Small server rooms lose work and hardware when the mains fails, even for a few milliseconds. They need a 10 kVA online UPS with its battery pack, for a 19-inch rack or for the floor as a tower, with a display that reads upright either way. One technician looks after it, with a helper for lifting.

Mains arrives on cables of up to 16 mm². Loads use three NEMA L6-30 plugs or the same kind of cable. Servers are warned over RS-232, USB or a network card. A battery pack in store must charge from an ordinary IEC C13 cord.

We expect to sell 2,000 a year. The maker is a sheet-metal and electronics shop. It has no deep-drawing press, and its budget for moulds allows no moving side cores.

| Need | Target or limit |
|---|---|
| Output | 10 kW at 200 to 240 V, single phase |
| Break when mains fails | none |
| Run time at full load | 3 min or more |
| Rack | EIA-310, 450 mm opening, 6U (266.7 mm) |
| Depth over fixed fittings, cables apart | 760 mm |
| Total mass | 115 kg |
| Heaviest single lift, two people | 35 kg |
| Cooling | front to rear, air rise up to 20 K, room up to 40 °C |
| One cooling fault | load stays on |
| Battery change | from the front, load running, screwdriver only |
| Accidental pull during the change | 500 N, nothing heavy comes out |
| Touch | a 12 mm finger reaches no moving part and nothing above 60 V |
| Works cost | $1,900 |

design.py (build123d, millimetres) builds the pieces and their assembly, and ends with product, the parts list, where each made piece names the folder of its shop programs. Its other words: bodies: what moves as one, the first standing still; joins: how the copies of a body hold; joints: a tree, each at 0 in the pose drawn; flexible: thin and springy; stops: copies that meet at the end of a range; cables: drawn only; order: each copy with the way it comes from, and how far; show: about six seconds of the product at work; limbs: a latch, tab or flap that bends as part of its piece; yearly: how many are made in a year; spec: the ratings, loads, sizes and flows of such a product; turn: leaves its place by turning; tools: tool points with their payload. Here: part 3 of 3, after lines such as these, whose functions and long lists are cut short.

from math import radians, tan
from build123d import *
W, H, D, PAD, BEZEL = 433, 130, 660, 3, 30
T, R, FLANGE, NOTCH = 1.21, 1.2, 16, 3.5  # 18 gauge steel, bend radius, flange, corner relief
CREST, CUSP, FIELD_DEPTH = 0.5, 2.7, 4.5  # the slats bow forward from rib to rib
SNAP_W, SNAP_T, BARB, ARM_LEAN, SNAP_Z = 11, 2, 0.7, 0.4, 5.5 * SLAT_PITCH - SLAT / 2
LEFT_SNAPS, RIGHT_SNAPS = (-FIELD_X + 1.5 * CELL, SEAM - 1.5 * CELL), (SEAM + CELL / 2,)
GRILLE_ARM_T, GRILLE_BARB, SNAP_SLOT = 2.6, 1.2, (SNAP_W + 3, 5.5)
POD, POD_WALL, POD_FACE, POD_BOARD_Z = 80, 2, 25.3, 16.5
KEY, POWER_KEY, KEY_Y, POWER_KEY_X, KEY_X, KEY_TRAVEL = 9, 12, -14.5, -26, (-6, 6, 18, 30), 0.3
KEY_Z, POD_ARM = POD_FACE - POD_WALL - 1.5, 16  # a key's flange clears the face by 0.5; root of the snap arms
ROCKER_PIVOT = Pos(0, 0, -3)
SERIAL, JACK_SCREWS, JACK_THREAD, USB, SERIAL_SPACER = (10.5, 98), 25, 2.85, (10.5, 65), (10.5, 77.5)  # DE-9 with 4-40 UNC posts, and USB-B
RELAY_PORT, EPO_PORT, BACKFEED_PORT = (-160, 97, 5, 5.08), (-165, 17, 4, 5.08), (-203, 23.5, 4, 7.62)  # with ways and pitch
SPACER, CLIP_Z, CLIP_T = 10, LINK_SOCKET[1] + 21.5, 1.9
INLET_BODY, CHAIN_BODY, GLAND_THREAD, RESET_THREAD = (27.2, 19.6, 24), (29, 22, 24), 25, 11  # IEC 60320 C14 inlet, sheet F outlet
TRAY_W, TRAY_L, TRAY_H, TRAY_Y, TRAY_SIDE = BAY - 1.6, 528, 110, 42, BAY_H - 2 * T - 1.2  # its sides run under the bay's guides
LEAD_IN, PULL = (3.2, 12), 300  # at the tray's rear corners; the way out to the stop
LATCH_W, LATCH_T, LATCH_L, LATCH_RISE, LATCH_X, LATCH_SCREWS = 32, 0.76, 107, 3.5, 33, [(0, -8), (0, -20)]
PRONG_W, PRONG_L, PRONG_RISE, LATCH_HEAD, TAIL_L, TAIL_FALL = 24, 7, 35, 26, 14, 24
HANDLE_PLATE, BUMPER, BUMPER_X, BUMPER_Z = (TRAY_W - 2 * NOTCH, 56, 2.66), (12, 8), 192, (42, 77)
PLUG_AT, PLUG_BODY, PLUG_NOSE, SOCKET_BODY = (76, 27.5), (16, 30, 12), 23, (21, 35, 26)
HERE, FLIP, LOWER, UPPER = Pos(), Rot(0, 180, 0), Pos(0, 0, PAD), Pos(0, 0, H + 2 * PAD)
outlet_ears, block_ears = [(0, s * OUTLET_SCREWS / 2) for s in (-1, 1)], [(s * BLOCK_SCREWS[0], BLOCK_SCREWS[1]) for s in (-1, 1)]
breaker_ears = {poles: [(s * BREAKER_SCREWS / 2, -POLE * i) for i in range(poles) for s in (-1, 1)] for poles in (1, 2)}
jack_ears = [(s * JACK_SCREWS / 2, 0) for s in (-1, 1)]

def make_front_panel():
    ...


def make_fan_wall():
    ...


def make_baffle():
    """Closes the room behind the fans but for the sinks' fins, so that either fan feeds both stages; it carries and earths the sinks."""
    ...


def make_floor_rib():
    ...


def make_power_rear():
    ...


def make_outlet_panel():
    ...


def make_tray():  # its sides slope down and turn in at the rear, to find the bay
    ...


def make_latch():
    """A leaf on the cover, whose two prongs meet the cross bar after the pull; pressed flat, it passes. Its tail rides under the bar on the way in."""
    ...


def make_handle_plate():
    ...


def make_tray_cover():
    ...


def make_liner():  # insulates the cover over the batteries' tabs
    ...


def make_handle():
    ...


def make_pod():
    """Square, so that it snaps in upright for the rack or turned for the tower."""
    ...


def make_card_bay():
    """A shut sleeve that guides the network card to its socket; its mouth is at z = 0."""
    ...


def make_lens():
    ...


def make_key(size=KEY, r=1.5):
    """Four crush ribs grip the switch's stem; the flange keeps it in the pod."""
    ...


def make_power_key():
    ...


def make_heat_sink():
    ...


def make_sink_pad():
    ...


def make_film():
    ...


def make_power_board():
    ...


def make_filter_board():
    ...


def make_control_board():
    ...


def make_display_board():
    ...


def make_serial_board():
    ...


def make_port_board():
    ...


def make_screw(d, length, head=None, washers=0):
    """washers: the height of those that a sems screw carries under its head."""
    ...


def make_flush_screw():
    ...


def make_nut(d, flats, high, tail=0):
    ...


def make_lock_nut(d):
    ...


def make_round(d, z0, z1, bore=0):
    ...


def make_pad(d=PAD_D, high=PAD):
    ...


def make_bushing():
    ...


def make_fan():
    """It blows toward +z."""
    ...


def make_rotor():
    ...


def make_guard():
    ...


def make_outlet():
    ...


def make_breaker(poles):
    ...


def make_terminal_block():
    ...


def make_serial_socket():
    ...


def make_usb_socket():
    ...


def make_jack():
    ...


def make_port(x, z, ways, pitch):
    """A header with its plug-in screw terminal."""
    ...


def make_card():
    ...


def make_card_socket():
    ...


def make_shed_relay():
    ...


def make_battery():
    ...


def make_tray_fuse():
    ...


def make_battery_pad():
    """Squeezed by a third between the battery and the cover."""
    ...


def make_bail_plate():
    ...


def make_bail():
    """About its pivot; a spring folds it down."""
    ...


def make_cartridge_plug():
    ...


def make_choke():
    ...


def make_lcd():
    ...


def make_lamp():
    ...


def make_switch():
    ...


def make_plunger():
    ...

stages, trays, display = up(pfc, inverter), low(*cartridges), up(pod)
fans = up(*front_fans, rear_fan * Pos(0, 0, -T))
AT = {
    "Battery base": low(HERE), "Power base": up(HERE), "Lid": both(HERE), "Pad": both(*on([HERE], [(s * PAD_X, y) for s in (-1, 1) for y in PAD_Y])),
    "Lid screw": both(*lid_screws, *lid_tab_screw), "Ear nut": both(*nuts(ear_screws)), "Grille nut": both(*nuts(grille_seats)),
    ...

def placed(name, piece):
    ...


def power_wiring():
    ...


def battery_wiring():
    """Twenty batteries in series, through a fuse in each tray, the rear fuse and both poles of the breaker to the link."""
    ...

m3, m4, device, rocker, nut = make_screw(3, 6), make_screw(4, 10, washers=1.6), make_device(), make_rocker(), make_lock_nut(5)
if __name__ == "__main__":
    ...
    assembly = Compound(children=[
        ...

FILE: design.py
        *placed("Bumper", make_pad(*BUMPER)),  # Bumper
        *placed("Tray", make_tray()),  # Tray
        *placed("Tray cover", make_tray_cover()),  # Tray cover
        *placed("Tray screw", m3),  # Tray screw
        *placed("Flush screw", make_flush_screw()),  # Flush screw

        *placed("Liner", make_liner()),  # Liner

        *placed("Latch", make_latch()),  # Latch
        *placed("Latch screw", m3),  # Latch screw
        *placed("Bail plate", make_bail_plate()),  # Bail plate
        *placed("Bail", make_bail()),  # Bail
        *placed("Bail screw", m3),  # Bail screw
        *placed("Battery", make_battery()),  # Battery
        *placed("Battery pad", make_battery_pad()),  # Battery pad
        *placed("Tray fuse", make_tray_fuse()),  # Tray fuse
        *placed("Handle plate", make_handle_plate()),  # Handle plate
        *placed("Handle", make_handle()),  # Handle
        *placed("Handle screw", make_screw(4, 10)),  # Handle screw
        *placed("Cartridge plug", make_cartridge_plug()),  # Cartridge plug
        *placed("Plug screw", m3),  # Plug screw
        *placed("Front panel", make_front_panel()),  # Front panel
        *placed("Fan wall", make_fan_wall()),  # Fan wall
        *placed("Fan wall screw", m3),  # Fan wall screw
        *placed("Baffle", make_baffle()),  # Baffle
        *placed("Baffle screw", make_screw(4, 10)),  # Baffle screw
        *placed("Floor rib", make_floor_rib()),  # Floor rib
        *placed("Bushing", make_bushing()),  # Bushing
        *placed("Fan", make_fan()),  # Fan
        *placed("Fan rotor", make_rotor()),  # Fan rotor
        *placed("Fan guard", make_guard()),  # Fan guard
        *placed("Fan screw", make_screw(5, 10, (8, 2.4))),  # Fan screw
        *placed("Insulating film", make_film()),  # Insulating film
        *placed("PFC board", make_power_board()),  # PFC board
        *placed("Inverter board", make_power_board()),  # Inverter board
        *placed("Heat sink", make_heat_sink()),  # Heat sink
        *placed("Sink screw", m4),  # Sink screw
        *placed("Sink sensor", make_nut(4, 7, 6, 6)),  # Sink sensor
        *placed("Thermal pad", make_sink_pad()),  # Thermal pad
        *placed("Thyristor", device),  # Thyristor
        *placed("Battery thyristor", device),  # Battery thyristor
        *placed("Boost diode", device),  # Boost diode
        *placed("Battery diode", device),  # Battery diode
        *placed("IGBT", device),  # IGBT
        *placed("Device screw", make_screw(3, 12, washers=1.2)),  # Device screw
        *placed("Choke stud", make_round(5, 0, 70)),  # Choke stud
        *placed("Choke", make_choke()),  # Choke
        *placed("Choke washer", make_round(10, 0, 1, 5.3)),  # Choke washer
        *placed("Choke nut", nut),  # Choke nut
        *placed("Filter board", make_filter_board()),  # Filter board
        *placed("Control board", make_control_board()),  # Control board
        *placed("Shed relay", make_shed_relay()),  # Shed relay
        *placed("Wall stud", make_round(3, 0, 8)),  # Wall stud
        *placed("Wall nut", make_lock_nut(3)),  # Wall nut
        *placed("Power rear", make_power_rear()),  # Power rear
        *placed("Serial board", make_serial_board()),  # Serial board
        *placed("Port board", make_port_board()),  # Port board
        *placed("Spacer", make_round(5.5, 0, SPACER, 3)),  # Spacer
        *placed("Spacer screw", m3),  # Spacer screw
        *placed("Serial socket", make_serial_socket()),  # Serial socket
        *placed("Jack post", make_nut(JACK_THREAD, 4.75, 4.8, 5)),  # Jack post
        *placed("USB socket", make_usb_socket()),  # USB socket
        *placed("Surge jack", make_jack()),  # Surge jack
        *placed("Relay port", make_port(*RELAY_PORT)),  # Relay port
        *placed("EPO port", make_port(*EPO_PORT)),  # EPO port
        *placed("Backfeed port", make_port(*BACKFEED_PORT)),  # Backfeed port
        *placed("Network card", make_card()),  # Network card
        *placed("Card screw", m3),  # Card screw
        *placed("Card bay", make_card_bay()),  # Card bay
        *placed("Card socket", make_card_socket()),  # Card socket
        *placed("Outlet panel", make_outlet_panel()),  # Outlet panel
        *placed("Outlet", make_outlet()),  # Outlet
        *placed("Terminal block", make_terminal_block()),  # Terminal block
        *placed("Fitting screw", m3),  # Fitting screw
        *placed("Input breaker", make_breaker(1)),  # Input breaker
        *placed("Input rocker", rocker),  # Input rocker
        *placed("Branch breaker", make_breaker(2)),  # Branch breaker
        *placed("Branch rocker", rocker),  # Branch rocker
        *placed("Pod", make_pod()),  # Pod
        *placed("Lens", make_lens()),  # Lens
        *placed("Display board", make_display_board()),  # Display board
        *placed("Pod screw", make_screw(2.2, 6.5, (4.2, 1.8))),  # Pod screw
        *placed("LCD", make_lcd()),  # LCD
        *placed("Lamp", make_lamp()),  # Lamp
        *placed("Key switch", make_switch()),  # Key switch
        *placed("Key plunger", make_plunger()),  # Key plunger
        *placed("Power key", make_power_key()),  # Power key
        *placed("Key", make_key()),  # Key
    ])


# ---------------------------------------------------------------- the product
def copies(name, *numbers):
    return [f"{name}-{n}" for n in numbers or range(1, len(AT[name]) + 1)]


def fit(name, *numbers, way=1, travel=150):
    """Steps that put copies in along their own z axis."""
    steps = {}
    for copy in copies(name, *numbers):
        axis = AT[name][int(copy.rpartition("-")[2]) - 1].z_axis.direction * way
        steps.setdefault(tuple(round(v, 3) + 0 for v in axis), []).append(copy)
    return [{"put": names, "from": list(axis), "travel": travel} for axis, names in steps.items()]


def put(way, *names, travel=150):
    return [{"put": list(names), "from": way, "travel": travel}]


def group(name, way, steps, travel=200):
    return [{"group": name, "steps": steps}, *put(way, "@" + name, travel=travel)]


def contents(steps):
    return [name for step in steps for name in (contents(step["steps"]) if "group" in step else step["put"]) if name[0] != "@"]


def made(material, finish, *names):
    return {name: {"folder": name.lower().replace(" ", "_"), "material": material, "finish": finish} for name in names}


def bought(what, finish, grams, threads=(), material="PA6-GF30 V0"):
    return {"bought": what, "finish": finish, "grams": grams, "material": material, "threads": list(threads)}


def standard(what, *names, finish="zinc steel"):
    return {name: {"bought": what, "finish": finish} for name in names}


def thread(d, pitch, z0, z1, points=((0, 0),), male=False):
    return [{"male": male, "d": d, "pitch": pitch, "from": [x, y, z0], "to": [x, y, z1]} for x, y in points]


def locking(what, d, length, grams, *names, finish="zinc steel"):
    """Screws that lock themselves; length is what passes into the work."""
    return dict.fromkeys(names, bought(what, finish, grams, thread(d, {3: 0.5, 4: 0.7}[d], 0, -length, male=True), "steel"))


def joint(name, kind, place, axis, parent="frame", **more):
    return {"name": name, "type": kind, "on": parent, "moves": name, "at": list(place.position), "axis": list((place * Pos(axis)).position - place.position), **more}


def span(first, count):
    return range(first, first + count)


UP, FORE, AFT, X, Y, Z = [0, 0, 1], [0, -1, 0], [0, 1, 0], (1, 0, 0), (0, 1, 0), (0, 0, 1)
BLACK, PAINT, STEEL = "#26262c plastic", "#202024 paint", "galvanised steel DX51D"
CAPTIVE_UNIT, PLATE_TURNS, GRILLE_TURNS = "captive panel screw M3, self-clinching", -8 * 360, -6 * 360
LINK_UNIT = "battery link cable, three flexible 10 mm2 cores in a sleeve, 300 V, with ferrite and polarised finger-safe six-pole plug"
BAIL_UNIT, CARD_TURNS = "sprung folding handle 100, for 40 kg", -10 * 360
FAN_UNIT, SWITCH_UNIT = "fan 120 x 38 12 V 14 W 165 CFM 190 Pa, PWM, stall signal", "tactile switch 6 x 6 x 7.3, 1.6 N, with return dome"
INPUT_UNIT, BRANCH_UNIT, DC_UNIT = "rocker circuit breaker 1-pole 250 V 63 A", "rocker circuit breaker 2-pole 250 V 30 A", "DIN rail circuit breaker 2-pole 500 V DC 63 A"
caps, rockers = copies("Power key") + copies("Key"), copies("Input rocker") + copies("Branch rocker")
breakers = copies("Input breaker") + copies("Branch breaker")
stage_parts = [copies("Thyristor", 1, 2) + copies("Battery thyristor") + copies("Boost diode") + copies("Battery diode") + copies("IGBT", *span(1, 4)),
               copies("Thyristor", 3, 4) + copies("IGBT", *span(5, 8))]
stage_boards = ["PFC board-1", "Inverter board-1"]
port_parts = copies("Surge jack") + ["Relay port-1", "EPO port-1", "Backfeed port-1"]
display_parts = copies("LCD") + copies("Lamp") + copies("Key switch")

# Each grille: its copy, the panel that it snaps into, that panel's body, its snap arms and its screws
GRILLES = {"right grille": ("Right grille", 1, "Retaining plate-1", "plate", RIGHT_SNAPS, (1, 2)), "left grille": ("Left grille", 1, "Retaining plate-1", "plate", LEFT_SNAPS, ()),
           "display grille": ("Display grille", 1, "Front panel-1", "frame", RIGHT_SNAPS, (3, 4)), "upper grille": ("Left grille", 2, "Front panel-1", "frame", LEFT_SNAPS, ())}
snap_arms, freed, grille_joints = [], {}, []
for name, (piece, n, seat, body, snaps, screws) in GRILLES.items():
    at = AT[piece][n - 1]
    arms = [{"name": f"{name} snap {k}", "of": f"{piece}-{n}", "box": [[x - SNAP_W / 2 - 0.5, s * SNAP_Z - 3.3, -8], [x + SNAP_W / 2 + 0.5, s * SNAP_Z + 3.3, BEZEL - FIELD_DEPTH - 1]],
             "at": [x, FIELD_DEPTH + 1, at.position.Z + s * (SNAP_Z + GRILLE_ARM_T / 2)], "axis": [s, 0, 0], "range": [0, 3.5]}
            for k, (x, s) in enumerate([(x, s) for x in snaps for s in (-1, 1)], 1)]
    snap_arms += arms
    freed[name] = {f"grille screw {k}": GRILLE_TURNS for k in screws} | {arm["name"]: 3.5 for arm in arms}
    grille_joints += [joint(name, "slide", at, Z, body, range=[0, 100], comes_out=True, holds_by=[f"{piece}-{n}", seat], after=freed[name]),
                      *[joint(f"grille screw {k}", "screw", AT["Grille screw"][k - 1] * FLIP, Z, body, range=[GRILLE_TURNS, 0], pitch=0.7, comes_out=True) for k in screws]]
pod_arms = [{"name": f"pod snap {k}", "of": "Pod-1", "box": [[s * POD / 2 - 3, -SNAP_W / 2 - 1, -6], [s * POD / 2 + 3, SNAP_W / 2 + 1, POD_ARM - 1]],
             "at": list((display[0] * Pos(s * (POD / 2 - 1), 0, POD_ARM - 1)).position), "axis": [0, 0, s], "range": [0, 3]} for k, s in ((1, -1), (2, 1))]
pod_freed = freed["display grille"] | {"display grille": 100} | {arm["name"]: 3 for arm in pod_arms}
grilles_off = freed["right grille"] | freed["left grille"] | {"right grille": 100, "left grille": 100}
plate_undone = {f"plate screw {n}": PLATE_TURNS for n in span(1, 4)}
card_undone = {f"card screw {n}": CARD_TURNS for n in (1, 2)}
latches = [{"name": f"latch {n}", "of": f"Latch-{n}", "box": [[-LATCH_W - PRONG_W, 1, -1], [LATCH_W + PRONG_W, LATCH_L + LATCH_HEAD + TAIL_L + 2, 15]], "at": list((at * Pos(0, 0, LATCH_T / 2)).position),
            "axis": [-1, 0, 0], "range": [0, LATCH_RISE]} for n, at in enumerate(AT["Latch"], 1)]
bays_open, WAY_OUT = grilles_off | plate_undone | {"plate": 600}, TRAY_L + PLUG_NOSE + 10


def earth_steps(*numbers):
    return [*fit("Earth stud", *numbers, way=-1), *fit("Earth lug", *numbers), *fit("Earth nut", *numbers)]


def cartridge_steps(n):
    return [*fit("Tray", n), *fit("Handle plate", n), *earth_steps(9 + n), *fit("Handle", n), *fit("Handle screw", 2 * n - 1, 2 * n),
            *fit("Cartridge plug", n), *fit("Plug screw", 2 * n - 1, 2 * n),
            *[step for k in span(10 * n - 9, 10) for step in fit("Battery", k)], *fit("Tray fuse", n), *fit("Battery pad", *span(10 * n - 9, 10)),
            *group(f"tray cover {n}", UP, [*fit("Tray cover", n), *fit("Liner", 2 * n - 1, 2 * n, way=-1), *fit("Latch", n), *fit("Latch screw", 2 * n - 1, 2 * n)]),
            *fit("Tray screw", 2 * n - 1, 2 * n), *fit("Flush screw", *span(4 * n - 3, 4)), *put(AFT, f"Bail plate-{n}", f"Bail-{n}"), *fit("Bail screw", 2 * n - 1, 2 * n)]


def grille_steps(name, *screws):
    return group(name.lower(), FORE, [*fit(name), *fit("Grille screw", *screws), *fit("Retaining washer", *screws, way=-1)])


def stage_steps(n):
    return [*put(UP, stage_boards[n]), *fit("Heat sink", *span(2 * n + 1, 2)), *fit("Sink screw", *span(4 * n + 1, 4)), *fit("Thermal pad", *span(2 * n + 1, 2)),
            *put(UP, *stage_parts[n]), *fit("Device screw", *span(10 * n + 1, 10)), *fit("Sink sensor", n + 1)]


product = {
    "name": "10 kVA online rack/tower UPS with battery module",
    "yearly": 2000,
    "pieces": {
        **made(STEEL, PAINT, "Battery base", "Power base", "Lid", "Front panel", "Power rear", "Outlet panel", "Battery rear", "Breaker recess", "Fuse cover",
               "Plug clip", "Cross bar", "Bay frame", "Bay", "Bulkhead", "Retaining plate", "Fan wall", "Baffle", "Floor rib", "Tray", "Tray cover", "Handle plate"),
        "Latch": {"folder": "latch", "material": "stainless spring steel 301", "finish": "stainless steel", "flexible": True},
        **made("mild steel S235", "black paint", "Handle"),
        **made("PC-ABS V0", "#33333b plastic", "Left grille", "Right grille", "Display grille"), **made("PC-ABS V0", "#0a0a0c plastic", "Pod"),
        **made("PC-ABS V0", BLACK, "Key", "Power key", "Card bay"), **made("PC", "clear", "Lens"), **made("PC V0", "black plastic", "Insulating film", "Liner"),
        **made("aluminium 6063-T6", "aluminium", "Heat sink"),
        **made("silicone", "grey rubber", "Thermal pad"),  # glass-backed and filled to 3 W/mK, 4 kV
        **made("FR4", "green plastic", "PFC board", "Inverter board", "Filter board", "Control board", "Charger board", "Display board", "Serial board", "Port board"),
        # the teeth under these heads cut through the paint, and earth each lid, panel and cover
        **locking("serrated pan head screw M3 x 6", 3, 6, 0.6, "Lid screw", "Case screw", "Cover screw", "Clip screw", "Fan wall screw", "Spacer screw",
                  "Fitting screw", "Tray screw", "Latch screw", "Bail screw", "Plug screw", finish="blackened steel"),
        **locking("captive screw M3 x 6", 3, 6, 0.6, "Card screw", finish="blackened steel"),
        "Flush screw": bought("undercut countersunk screw M3 x 5, with locking patch", "zinc steel", 0.4, thread(3, 0.5, -0.9, -5, male=True), "steel"),
        **locking("serrated pan head screw M4 x 6", 4, 6, 1.4, "Rail screw"), **locking("serrated pan head screw M4 x 10", 4, 10, 1.7, "Handle screw", "Baffle screw"),
        **locking("sems screw M4 x 10 with spring and plain washer", 4, 8.4, 2.2, "Board screw", "Sink screw"),
        **locking("sems screw M3 x 12 with spring and plain washer", 3, 10.8, 1.2, "Device screw"), **standard("TAPPING 2.2x6.5", "Pod screw"),
        **standard("CLINCH M5", "Ear nut", finish="blackened steel"), **standard("CLINCH M4", "Grille nut", "Rail nut"), **standard("CLINCH M3", "Plate nut"),
        **standard("STANDOFF M4x12", "Standoff"), **standard("STUD M5x12", "Earth stud"), **standard("STUD M5x70", "Choke stud"), **standard("STUD M3x8", "Wall stud"),
        **standard("ISO7040 M5", "Earth nut", "Choke nut"), **standard("ISO10511 M3", "Wall nut"), **standard("ISO7089 M5", "Choke washer"),
        **standard("FOOT 25x3", "Pad", finish="black rubber"), **standard("FOOT 12x8", "Bumper", finish="black rubber"),
        "Plate screw": bought(CAPTIVE_UNIT, "blackened steel", 0.8, thread(3, 0.5, -6, -11, male=True), "steel"),
        "Screw ferrule": bought(CAPTIVE_UNIT, "blackened steel", 2, material="steel"),
        "Grille screw": bought("pan head screw M4 x 12, captive by its push-on washer", "blackened steel", 2, thread(4, 0.7, 0, -12, male=True), "steel"),
        "Retaining washer": bought("push-on retaining washer M4", "black plastic", 0.1, material="PA6"),
        "Fan screw": bought("self-tapping fan screw 5 x 10", "blackened steel", 2, thread(5, -1.6, 0, -10, male=True), "steel"),
        "Spacer": bought("spacer M3 x 10, tapped through", "brass", 1.5, thread(3, 0.5, 0, SPACER), "brass"),
        "Jack post": bought("D-sub jack post 4-40 UNC", "nickel", 1, thread(JACK_THREAD, 0.635, 0, -5, male=True), "brass"),
        "Bushing": bought("snap-in cable bushing 14, a grommet", "black plastic", 1, material="PA6 V0"),
        "Earth lug": bought("toothed ring lug M5", "tin", 4, material="copper"),
        "Battery": bought("sealed lead-acid battery 12 V 9 Ah", "dark grey plastic", 2600, material="ABS"),
        "Tray fuse": bought("in-line fuse 70 A 500 V DC, breaks 20 kA, in an insulating boot", "black plastic", 45),
        "Battery pad": bought("self-adhesive foam pad 30 x 40 x 20", "black foam", 3, material="foam"),
        "Bail plate": bought(BAIL_UNIT, "zinc steel", 45, material="steel"), "Bail": bought(BAIL_UNIT, "zinc steel", 42, material="steel"),
        "Cartridge plug": bought("keyed drawer plug 75 A, two poles and leading earth, finger-safe", "red plastic", 35),
        "Bay socket": bought("keyed drawer socket 75 A, two poles and leading earth, finger-safe, float 1", "red plastic", 45),
        "DIN rail": bought("DIN rail 35 x 7.5, 220 long", "zinc steel", 75, material="steel"),
        "Fuse holder": bought("DIN rail fuse holder 14 x 51 with covered M5 studs and fuse 63 A 440 V DC", "light grey plastic", 140),
        "DC breaker": bought(DC_UNIT, "white plastic", 230), "DC toggle": bought(DC_UNIT, "#3f86d6 plastic", 5),
        "Inlet": bought("snap-in inlet IEC 60320 C14", "black plastic", 10), "Chain outlet": bought("snap-in outlet IEC 60320 sheet F", "black plastic", 12),
        "Reset breaker": bought("push-to-reset thermal circuit breaker 250 V 10 A", "#e02828 plastic", 14, thread(RESET_THREAD, 1, 4, -T, male=True)),
        "Reset nut": bought("ring nut M11 x 1", "black plastic", 1, thread(RESET_THREAD, 1, 0, 3)),
        "Gland": bought("cable gland M25 x 1.5 for 13 to 18", "black plastic", 20, thread(GLAND_THREAD, 1.5, 0, -10, male=True)),
        "Gland nut": bought("gland lock nut M25 x 1.5", "black plastic", 4, thread(GLAND_THREAD, 1.5, 0, 5)),
        "Link socket": bought("snap-in polarised six-pole battery socket 300 V 90 A, finger-safe", "#5a1c1c plastic", 40),
        "Link cable": bought(LINK_UNIT, "black rubber", 190, material="rubber"), "Link plug": bought(LINK_UNIT, "black plastic", 45),
        "Ferrite": bought(LINK_UNIT, "#2b2b2e plastic", 190, material="ferrite"),
        "Fan": bought(FAN_UNIT, "black plastic", 280, material="PBT-GF30 V0"), "Fan rotor": bought(FAN_UNIT, "black plastic", 90, material="PBT-GF30 V0"),
        "Fan guard": bought("wire finger guard 120", "chrome", 40, material="steel"),
        "Thyristor": bought("thyristor TO-247 1200 V 75 A, 25 W", "black plastic", 6), "Boost diode": bought("fast diode TO-247 1200 V 75 A, 36 W", "black plastic", 6),
        "IGBT": bought("IGBT with diode TO-247 1200 V 75 A, 35 W", "black plastic", 6), "Battery diode": bought("rectifier diode TO-247 1200 V 80 A, 53 W", "black plastic", 6),
        "Battery thyristor": bought("thyristor TO-247 1200 V 100 A, 0.2 K/W, junction to 150 C, 62 W", "black plastic", 6),
        "Sink sensor": bought("screw-in thermistor M4, 10k NTC, insulated", "brass", 3, thread(4, 0.7, 0, -6, male=True), "brass"),
        "Shed relay": bought("flange-mount power relay 2-pole 250 V 30 A, coil 12 V 1.7 W", "black plastic", 86),
        "Card socket": bought("snap-in card-edge socket with lead", "black plastic", 5),
        "Choke": bought("toroidal choke 350 uH 60 A, potted centre, on its insulating pad", "copper", 1950, material="copper"),
        "Serial socket": bought("D-sub socket DE-9, upright", "nickel", 8, thread(JACK_THREAD, 0.635, -T, -T - 6, jack_ears)),
        "USB socket": bought("USB-B socket, upright", "nickel", 4), "Surge jack": bought("RJ45 jack, upright", "black plastic", 3),
        "Relay port": bought("plug-in terminal 5 x 5.08 with header", "#6fc27a plastic", 11), "EPO port": bought("plug-in terminal 4 x 5.08 with header", "#6fc27a plastic", 9),
        "Backfeed port": bought("plug-in terminal 4 x 7.62 with header", "#6fc27a plastic", 12),
        "Network card": bought("network management card 12 V 2 W", "#4a4c55 paint", 60, material="steel"),
        "Outlet": bought("locking outlet NEMA L6-30R 250 V 30 A", BLACK, 130, thread(3, 0.5, -T, -T - 3, outlet_ears)),
        "Terminal block": bought("feed-through terminal block 6 x 16 mm2, 76 A, finger-safe", "white plastic", 190, thread(3, 0.5, -T, -T - 7, block_ears)),
        "Input breaker": bought(INPUT_UNIT, "black plastic", 70, thread(3, 0.5, -T, -T - 7, breaker_ears[1])), "Input rocker": bought(INPUT_UNIT, "#35353b plastic", 4),
        "Branch breaker": bought(BRANCH_UNIT, "black plastic", 130, thread(3, 0.5, -T, -T - 7, breaker_ears[2])), "Branch rocker": bought(BRANCH_UNIT, "#35353b plastic", 4),
        "LCD": bought("backlit LCD 16 x 2, I2C, 5 V", "#1d2a30 plastic", 14, material="glass"),
        "Lamp": bought("LED lamp 5 mm, 2 V 10 mA", "#d98a2b plastic", 0.3, material="PC"),  # one is green, two are amber and two are red
        "Key switch": bought(SWITCH_UNIT, "black plastic", 0.3), "Key plunger": bought(SWITCH_UNIT, "white plastic", 0.1),
    },
    "bodies": {
        "frame": [], **{f"fan {n}": copies("Fan rotor", n) for n in span(1, 3)}, **{f"key {n}": [cap, f"Key plunger-{n}"] for n, cap in enumerate(caps, 1)},
        **{f"breaker {n}": [name] for n, name in enumerate(rockers, 1)}, "battery breaker": ["DC toggle-1"],
        **{f"grille screw {n}": [f"Grille screw-{n}", f"Retaining washer-{n}"] for n in span(1, 4)}, **{f"plate screw {n}": copies("Plate screw", n) for n in span(1, 4)},
        **{name: copies(*grille[:2]) for name, grille in GRILLES.items()}, "plate": ["Retaining plate-1", *copies("Screw ferrule"), *copies("Bumper"), *copies("Grille nut", 1, 2)],
        "pod": ["Pod-1", "Lens-1", "Display board-1", *copies("Pod screw"), *display_parts],
        **{f"cartridge {n}": [name for name in contents(cartridge_steps(n)) if name != f"Bail-{n}"] for n in (1, 2)}, **{f"bail {n}": copies("Bail", n) for n in (1, 2)},
        "card": copies("Network card"), **{name: copies("Card screw", n) for n, name in enumerate(card_undone, 1)},
    },
    "joins": [
        # spot welds; the cross bar has short fillet welds
        *[[name, "Battery base-1", "weld"] for name in ("Bay frame-1", "Bay-1", "Bay-2", "Bulkhead-1")],
        *[[name, "Power base-1", "weld"] for name in ("Front panel-1", "Baffle-1", "Floor rib-1")],
        *[[f"Handle plate-{n}", f"Tray-{n}", "weld"] for n in (1, 2)], *[["Cross bar-1", name, "weld"] for name in ("Bay-1", "Bay-2", "Bay frame-1")],

        # self-clinching: the sheet flows into a groove in each shank
        *[[name, sheet, "press"] for sheet, names in {
            "Battery base-1": copies("Standoff", *span(1, 4)) + copies("Earth stud", *span(1, 4)) + copies("Ear nut", *span(1, 8)),
            "Power base-1": copies("Standoff", *span(5, 24)) + copies("Earth stud", *span(5, 5)) + copies("Ear nut", *span(9, 8)) + copies("Choke stud") + copies("Wall stud", 1, 2),
            "Power rear-1": copies("Wall stud", 3, 4),
            "Retaining plate-1": copies("Screw ferrule") + copies("Grille nut", 1, 2), "Front panel-1": copies("Grille nut", 3, 4), "Bay frame-1": copies("Plate nut"),
            "Bulkhead-1": copies("Rail nut"), "Tray-1": ["Earth stud-10"], "Tray-2": ["Earth stud-11"]}.items() for name in names],
        *[[cap, f"Key plunger-{n}", "press"] for n, cap in enumerate(caps, 1)],
        *[[f"Retaining washer-{n}", f"Grille screw-{n}", "press"] for n in span(1, 4)],  # its teeth spring into the thread
        ["Link plug-1", "Link socket-2", "press"],  # plugged by hand, and held by its sprung contacts and the clip
        ["Link plug-1", "Link cable-1", "crimp"],  # at its other end the gland's dome nut squeezes the cable
        # adhesive backing, and foam tape under the batteries and fuses
        *[[f"Pad-{n}", "Battery base-1", "glue"] for n in span(1, 4)], *[[name, "Power base-1", "glue"] for name in copies("Pad", *span(5, 4)) + copies("Insulating film")],
        *[[name, f"Tray-{k // 10 + 1}", "glue"] for k, name in enumerate(copies("Battery"))], *[[f"Tray fuse-{n}", f"Battery-{10 * n}", "glue"] for n in (1, 2)],
        *[[pad, battery, "glue"] for pad, battery in zip(copies("Battery pad"), copies("Battery"))], *[[name, f"Tray cover-{k // 2 + 1}", "glue"] for k, name in enumerate(copies("Liner"))],
        *[[name, "Retaining plate-1", "glue"] for name in copies("Bumper")], ["Lens-1", "Pod-1", "glue"],

        *[[f"Pad-{n}", "Lid-1", "rests"] for n in span(5, 4)],
        ["Bushing-1", "Front panel-1", "snap"], ["Bushing-2", "Fan wall-1", "snap"], ["Bushing-3", "Baffle-1", "snap"],
        ["Link socket-2", "Power rear-1", "snap"], ["Card socket-1", "Card bay-1", "snap"],
        *[[name, "Battery rear-1", "snap"] for name in ("Inlet-1", "Chain outlet-1", "Link socket-1")], *[[name, "DIN rail-1", "snap"] for name in ("DC breaker-1", "Fuse holder-1")],
        *[[name, board, "solder"] for board, parts in zip(stage_boards, stage_parts) for name in parts], *[[name, "Display board-1", "solder"] for name in display_parts],
        *[[name, "Serial board-1", "solder"] for name in ("Serial socket-1", "USB socket-1")], *[[name, "Port board-1", "solder"] for name in port_parts],
    ],
    "joints": [
        *[joint(f"fan {n}", "hinge", at, Z) for n, at in enumerate(fans, 1)],
        *[joint(f"breaker {n}", "hinge", at * ROCKER_PIVOT, Y, range=[0, 15], holds_by=[rockers[n - 1], breakers[n - 1]]) for n, at in enumerate(AT["Input rocker"] + AT["Branch rocker"], 1)],
        joint("battery breaker", "hinge", AT["DC toggle"][0], X, range=[0, 60], holds_by=["DC toggle-1", "DC breaker-1"]),
        # the screws of the plate and of the grilles are captive, and leave with them once undone
        joint("plate", "slide", AT["Left grille"][0], Z, range=[0, 600], comes_out=True, after=grilles_off | plate_undone), *grille_joints,
        *[joint(name, "screw", at * FLIP, Z, range=[PLATE_TURNS, 0], pitch=0.5, comes_out=True, after=grilles_off) for name, at in zip(plate_undone, AT["Plate screw"])],
        joint("pod", "turn-slide", display[0], Z, range={"slide": [0, 50], "turn": [0, 90]}, comes_out=True, holds_by=["Pod-1", "Front panel-1"], after=pod_freed | {"pod.slide": 50}),
        *[joint(f"key {n}", "slide", at * FLIP, Z, "pod", range=[0, KEY_TRAVEL], holds_by=[f"Key plunger-{n}", f"Key switch-{n}"]) for n, at in enumerate(AT["Key switch"], 1)],
        # a cartridge slides out until its latch meets the cross bar, and goes on only when that is pressed
        *[joint(f"cartridge {n}", "slide", at, Z, range=[0, WAY_OUT], comes_out=True, after=bays_open | {f"latch {n}": LATCH_RISE}) for n, at in enumerate(AT["Handle"], 1)],
        *[joint(f"bail {n}", "hinge", at, (-1, 0, 0), f"cartridge {n}", range=[0, 180], holds_by=[f"Bail-{n}", f"Bail plate-{n}"],
                after=bays_open | {f"latch {n}": LATCH_RISE, f"cartridge {n}": WAY_OUT}) for n, at in enumerate(AT["Bail"], 1)],
        joint("card", "slide", AT["Network card"][0], Z, range=[0, 100], comes_out=True, after=card_undone),
        *[joint(name, "screw", at * FLIP, Z, range=[CARD_TURNS, 0], pitch=0.5, comes_out=True) for name, at in zip(card_undone, AT["Card screw"])],
    ],
    "limbs": snap_arms + pod_arms + latches,
    "stops": [{"joint": f"cartridge {n}", "at": 0, "between": [f"Tray-{n}", f"Bay-{n}"]} for n in (1, 2)],
    "cables": power_wiring() + battery_wiring(),
    "order": [
        *fit("Battery base"), *fit("Ear nut", *span(1, 8)), *fit("Bay", 1), *fit("Bay", 2), *fit("Cross bar"),
        *group("bulkhead", UP, [*fit("Bulkhead"), *fit("Rail nut")]), *group("bay frame", FORE, [*fit("Bay frame"), *fit("Plate nut")]),
        *fit("Standoff", *span(1, 4), way=-1), *earth_steps(*span(1, 4)), *fit("Pad", *span(1, 4), way=-1),
        *fit("Bay socket", travel=40), *fit("Plug screw", *span(5, 4)), *fit("DIN rail"), *fit("Rail screw"), *put(AFT, "DC breaker-1", "DC toggle-1"), *fit("Fuse holder"),
        {"put": ["Charger board-1"], "path": [[0, 0, 10], [0, 150, 0]]}, *fit("Board screw", *span(1, 4)),
        *group("battery rear", AFT, [
            *fit("Battery rear"), *fit("Breaker recess"), *fit("Fuse cover"), *fit("Cover screw"), *fit("Inlet"), *fit("Chain outlet"), *fit("Link socket", 1),
            *fit("Reset breaker", way=-1), *fit("Reset nut"), *fit("Gland"), *fit("Gland nut")]),
        *fit("Case screw", *span(1, 5)), *fit("Lid", 1), *fit("Lid screw", *span(1, 7)),
        *[step for n in (1, 2) for step in group(f"cartridge {n}", FORE, cartridge_steps(n), 600)],
        *group("retaining plate", FORE, [*fit("Retaining plate"), *fit("Grille nut", 1, 2), *fit("Bumper", way=-1),
                                         *[step for n in span(1, 4) for step in put(FORE, f"Screw ferrule-{n}", f"Plate screw-{n}")]]),
        *fit("Left grille", 1), *grille_steps("Right grille", 1, 2),
        *group("power module", UP, [
            *fit("Power base"), *fit("Ear nut", *span(9, 8)), *group("front panel", FORE, [*fit("Front panel"), *fit("Grille nut", 3, 4)]), *fit("Baffle"), *fit("Floor rib"),
            *fit("Bushing", 1, travel=30), *fit("Wall stud", 1, 2, way=-1),
            *fit("Standoff", *span(5, 24), way=-1), *fit("Choke stud", way=-1), *earth_steps(*span(5, 5)), *fit("Pad", *span(5, 4), way=-1), *fit("Insulating film"),
            *group("PFC stage", UP, stage_steps(0)), *group("inverter stage", UP, stage_steps(1)), *fit("Filter board"), *fit("Control board"), *fit("Board screw", *span(5, 24)),
            *fit("Baffle screw", travel=30), *fit("Bushing", 3, travel=30), *fit("Shed relay"), *fit("Wall nut", 1, 2),
            *group("fan wall", UP, [*fit("Fan wall"), *fit("Bushing", 2), *put(FORE, "Fan-1", "Fan rotor-1"), *put(FORE, "Fan-2", "Fan rotor-2"), *fit("Fan screw", *span(1, 8))]), *fit("Fan wall screw"),
            *fit("Choke"), *fit("Choke washer"), *fit("Choke nut"),
            *group("power rear", AFT, [
                *fit("Power rear"), *fit("Wall stud", 3, 4, way=-1), *group("card bay", FORE, [*fit("Card bay"), *fit("Card socket")]), *fit("Wall nut", 3, 4),
                *put(FORE, "Fan-3", "Fan rotor-3"), *fit("Fan guard"), *fit("Fan screw", *span(9, 4)), *fit("Link socket", 2),
                *group("serial board", FORE, [*fit("Serial board"), *fit("Serial socket"), *fit("USB socket"), *fit("Spacer", 1), *fit("Spacer screw", 6)]),
                *group("port board", FORE, [*fit("Port board"), *put(AFT, *port_parts), *fit("Spacer", *span(2, 4)), *fit("Spacer screw", *span(7, 4))]),
                *fit("Spacer screw", *span(1, 5)), *fit("Jack post")]),
            *group("outlet panel", AFT, [
                *fit("Outlet panel"), *fit("Outlet", way=-1), *fit("Terminal block", way=-1), *[step for pair in zip(breakers, rockers) for step in put(FORE, *pair)], *fit("Fitting screw")]),
            *fit("Case screw", *span(6, 8)), *fit("Network card"), *fit("Card screw"), *fit("Lid", 2), *fit("Lid screw", *span(8, 7)),
            *group("display", FORE, [
                *fit("Pod"), *fit("Lens"),
                *group("display board", AFT, [*fit("Display board"), *fit("LCD"), *fit("Lamp"),
                                              *[step for n in span(1, 5) for step in put(FORE, f"Key switch-{n}", f"Key plunger-{n}")], *put(FORE, *caps)]),
                *fit("Pod screw")]),
            *fit("Left grille", 2), *grille_steps("Display grille", 3, 4)]),
        # the cable is wired through its gland before the lid closes, and only its plug goes in now
        *put(AFT, "Link cable-1", "Ferrite-1", "Link plug-1"), *put(AFT, "Plug clip-1"), *fit("Clip screw"),
    ],
    "show": [
        {"move": {"key 1": KEY_TRAVEL}, "seconds": 0.3}, {"move": {"key 1": 0}, "light": True, "seconds": 0.3},
        {"move": {f"fan {n}": -1440 for n in span(1, 3)}, "seconds": 1.5, "steady": True},
        {"move": freed["right grille"], "seconds": 0.4}, {"move": grilles_off, "seconds": 0.6},
        {"move": plate_undone, "seconds": 0.4}, {"move": {"plate": 600}, "seconds": 0.8},
        {"move": {"cartridge 1": PULL - 30}, "seconds": 1}, {"move": {"cartridge 1": 0}, "seconds": 1},
    ],
    "spec": {
        "size": [W, None, 2 * (H + PAD)], "grams": 105000, "volts": 240, "watts": 10000,
        "mates": [["Power rear-1", "fan 120 seat"], ["Fan-3", "fan 120"], ["Inlet-1", "C14"], ["Surge jack-1", "RJ45 jack"]],
        "swap": {"pull": FORE, "grip": "Handle-1", "release": "latch 1", "tools": True, "undo": copies("Grille screw", 1, 2) + copies("Plate screw")},
        "air": {"in": FORE, "watts": 940, "rise": 15},
    },
}
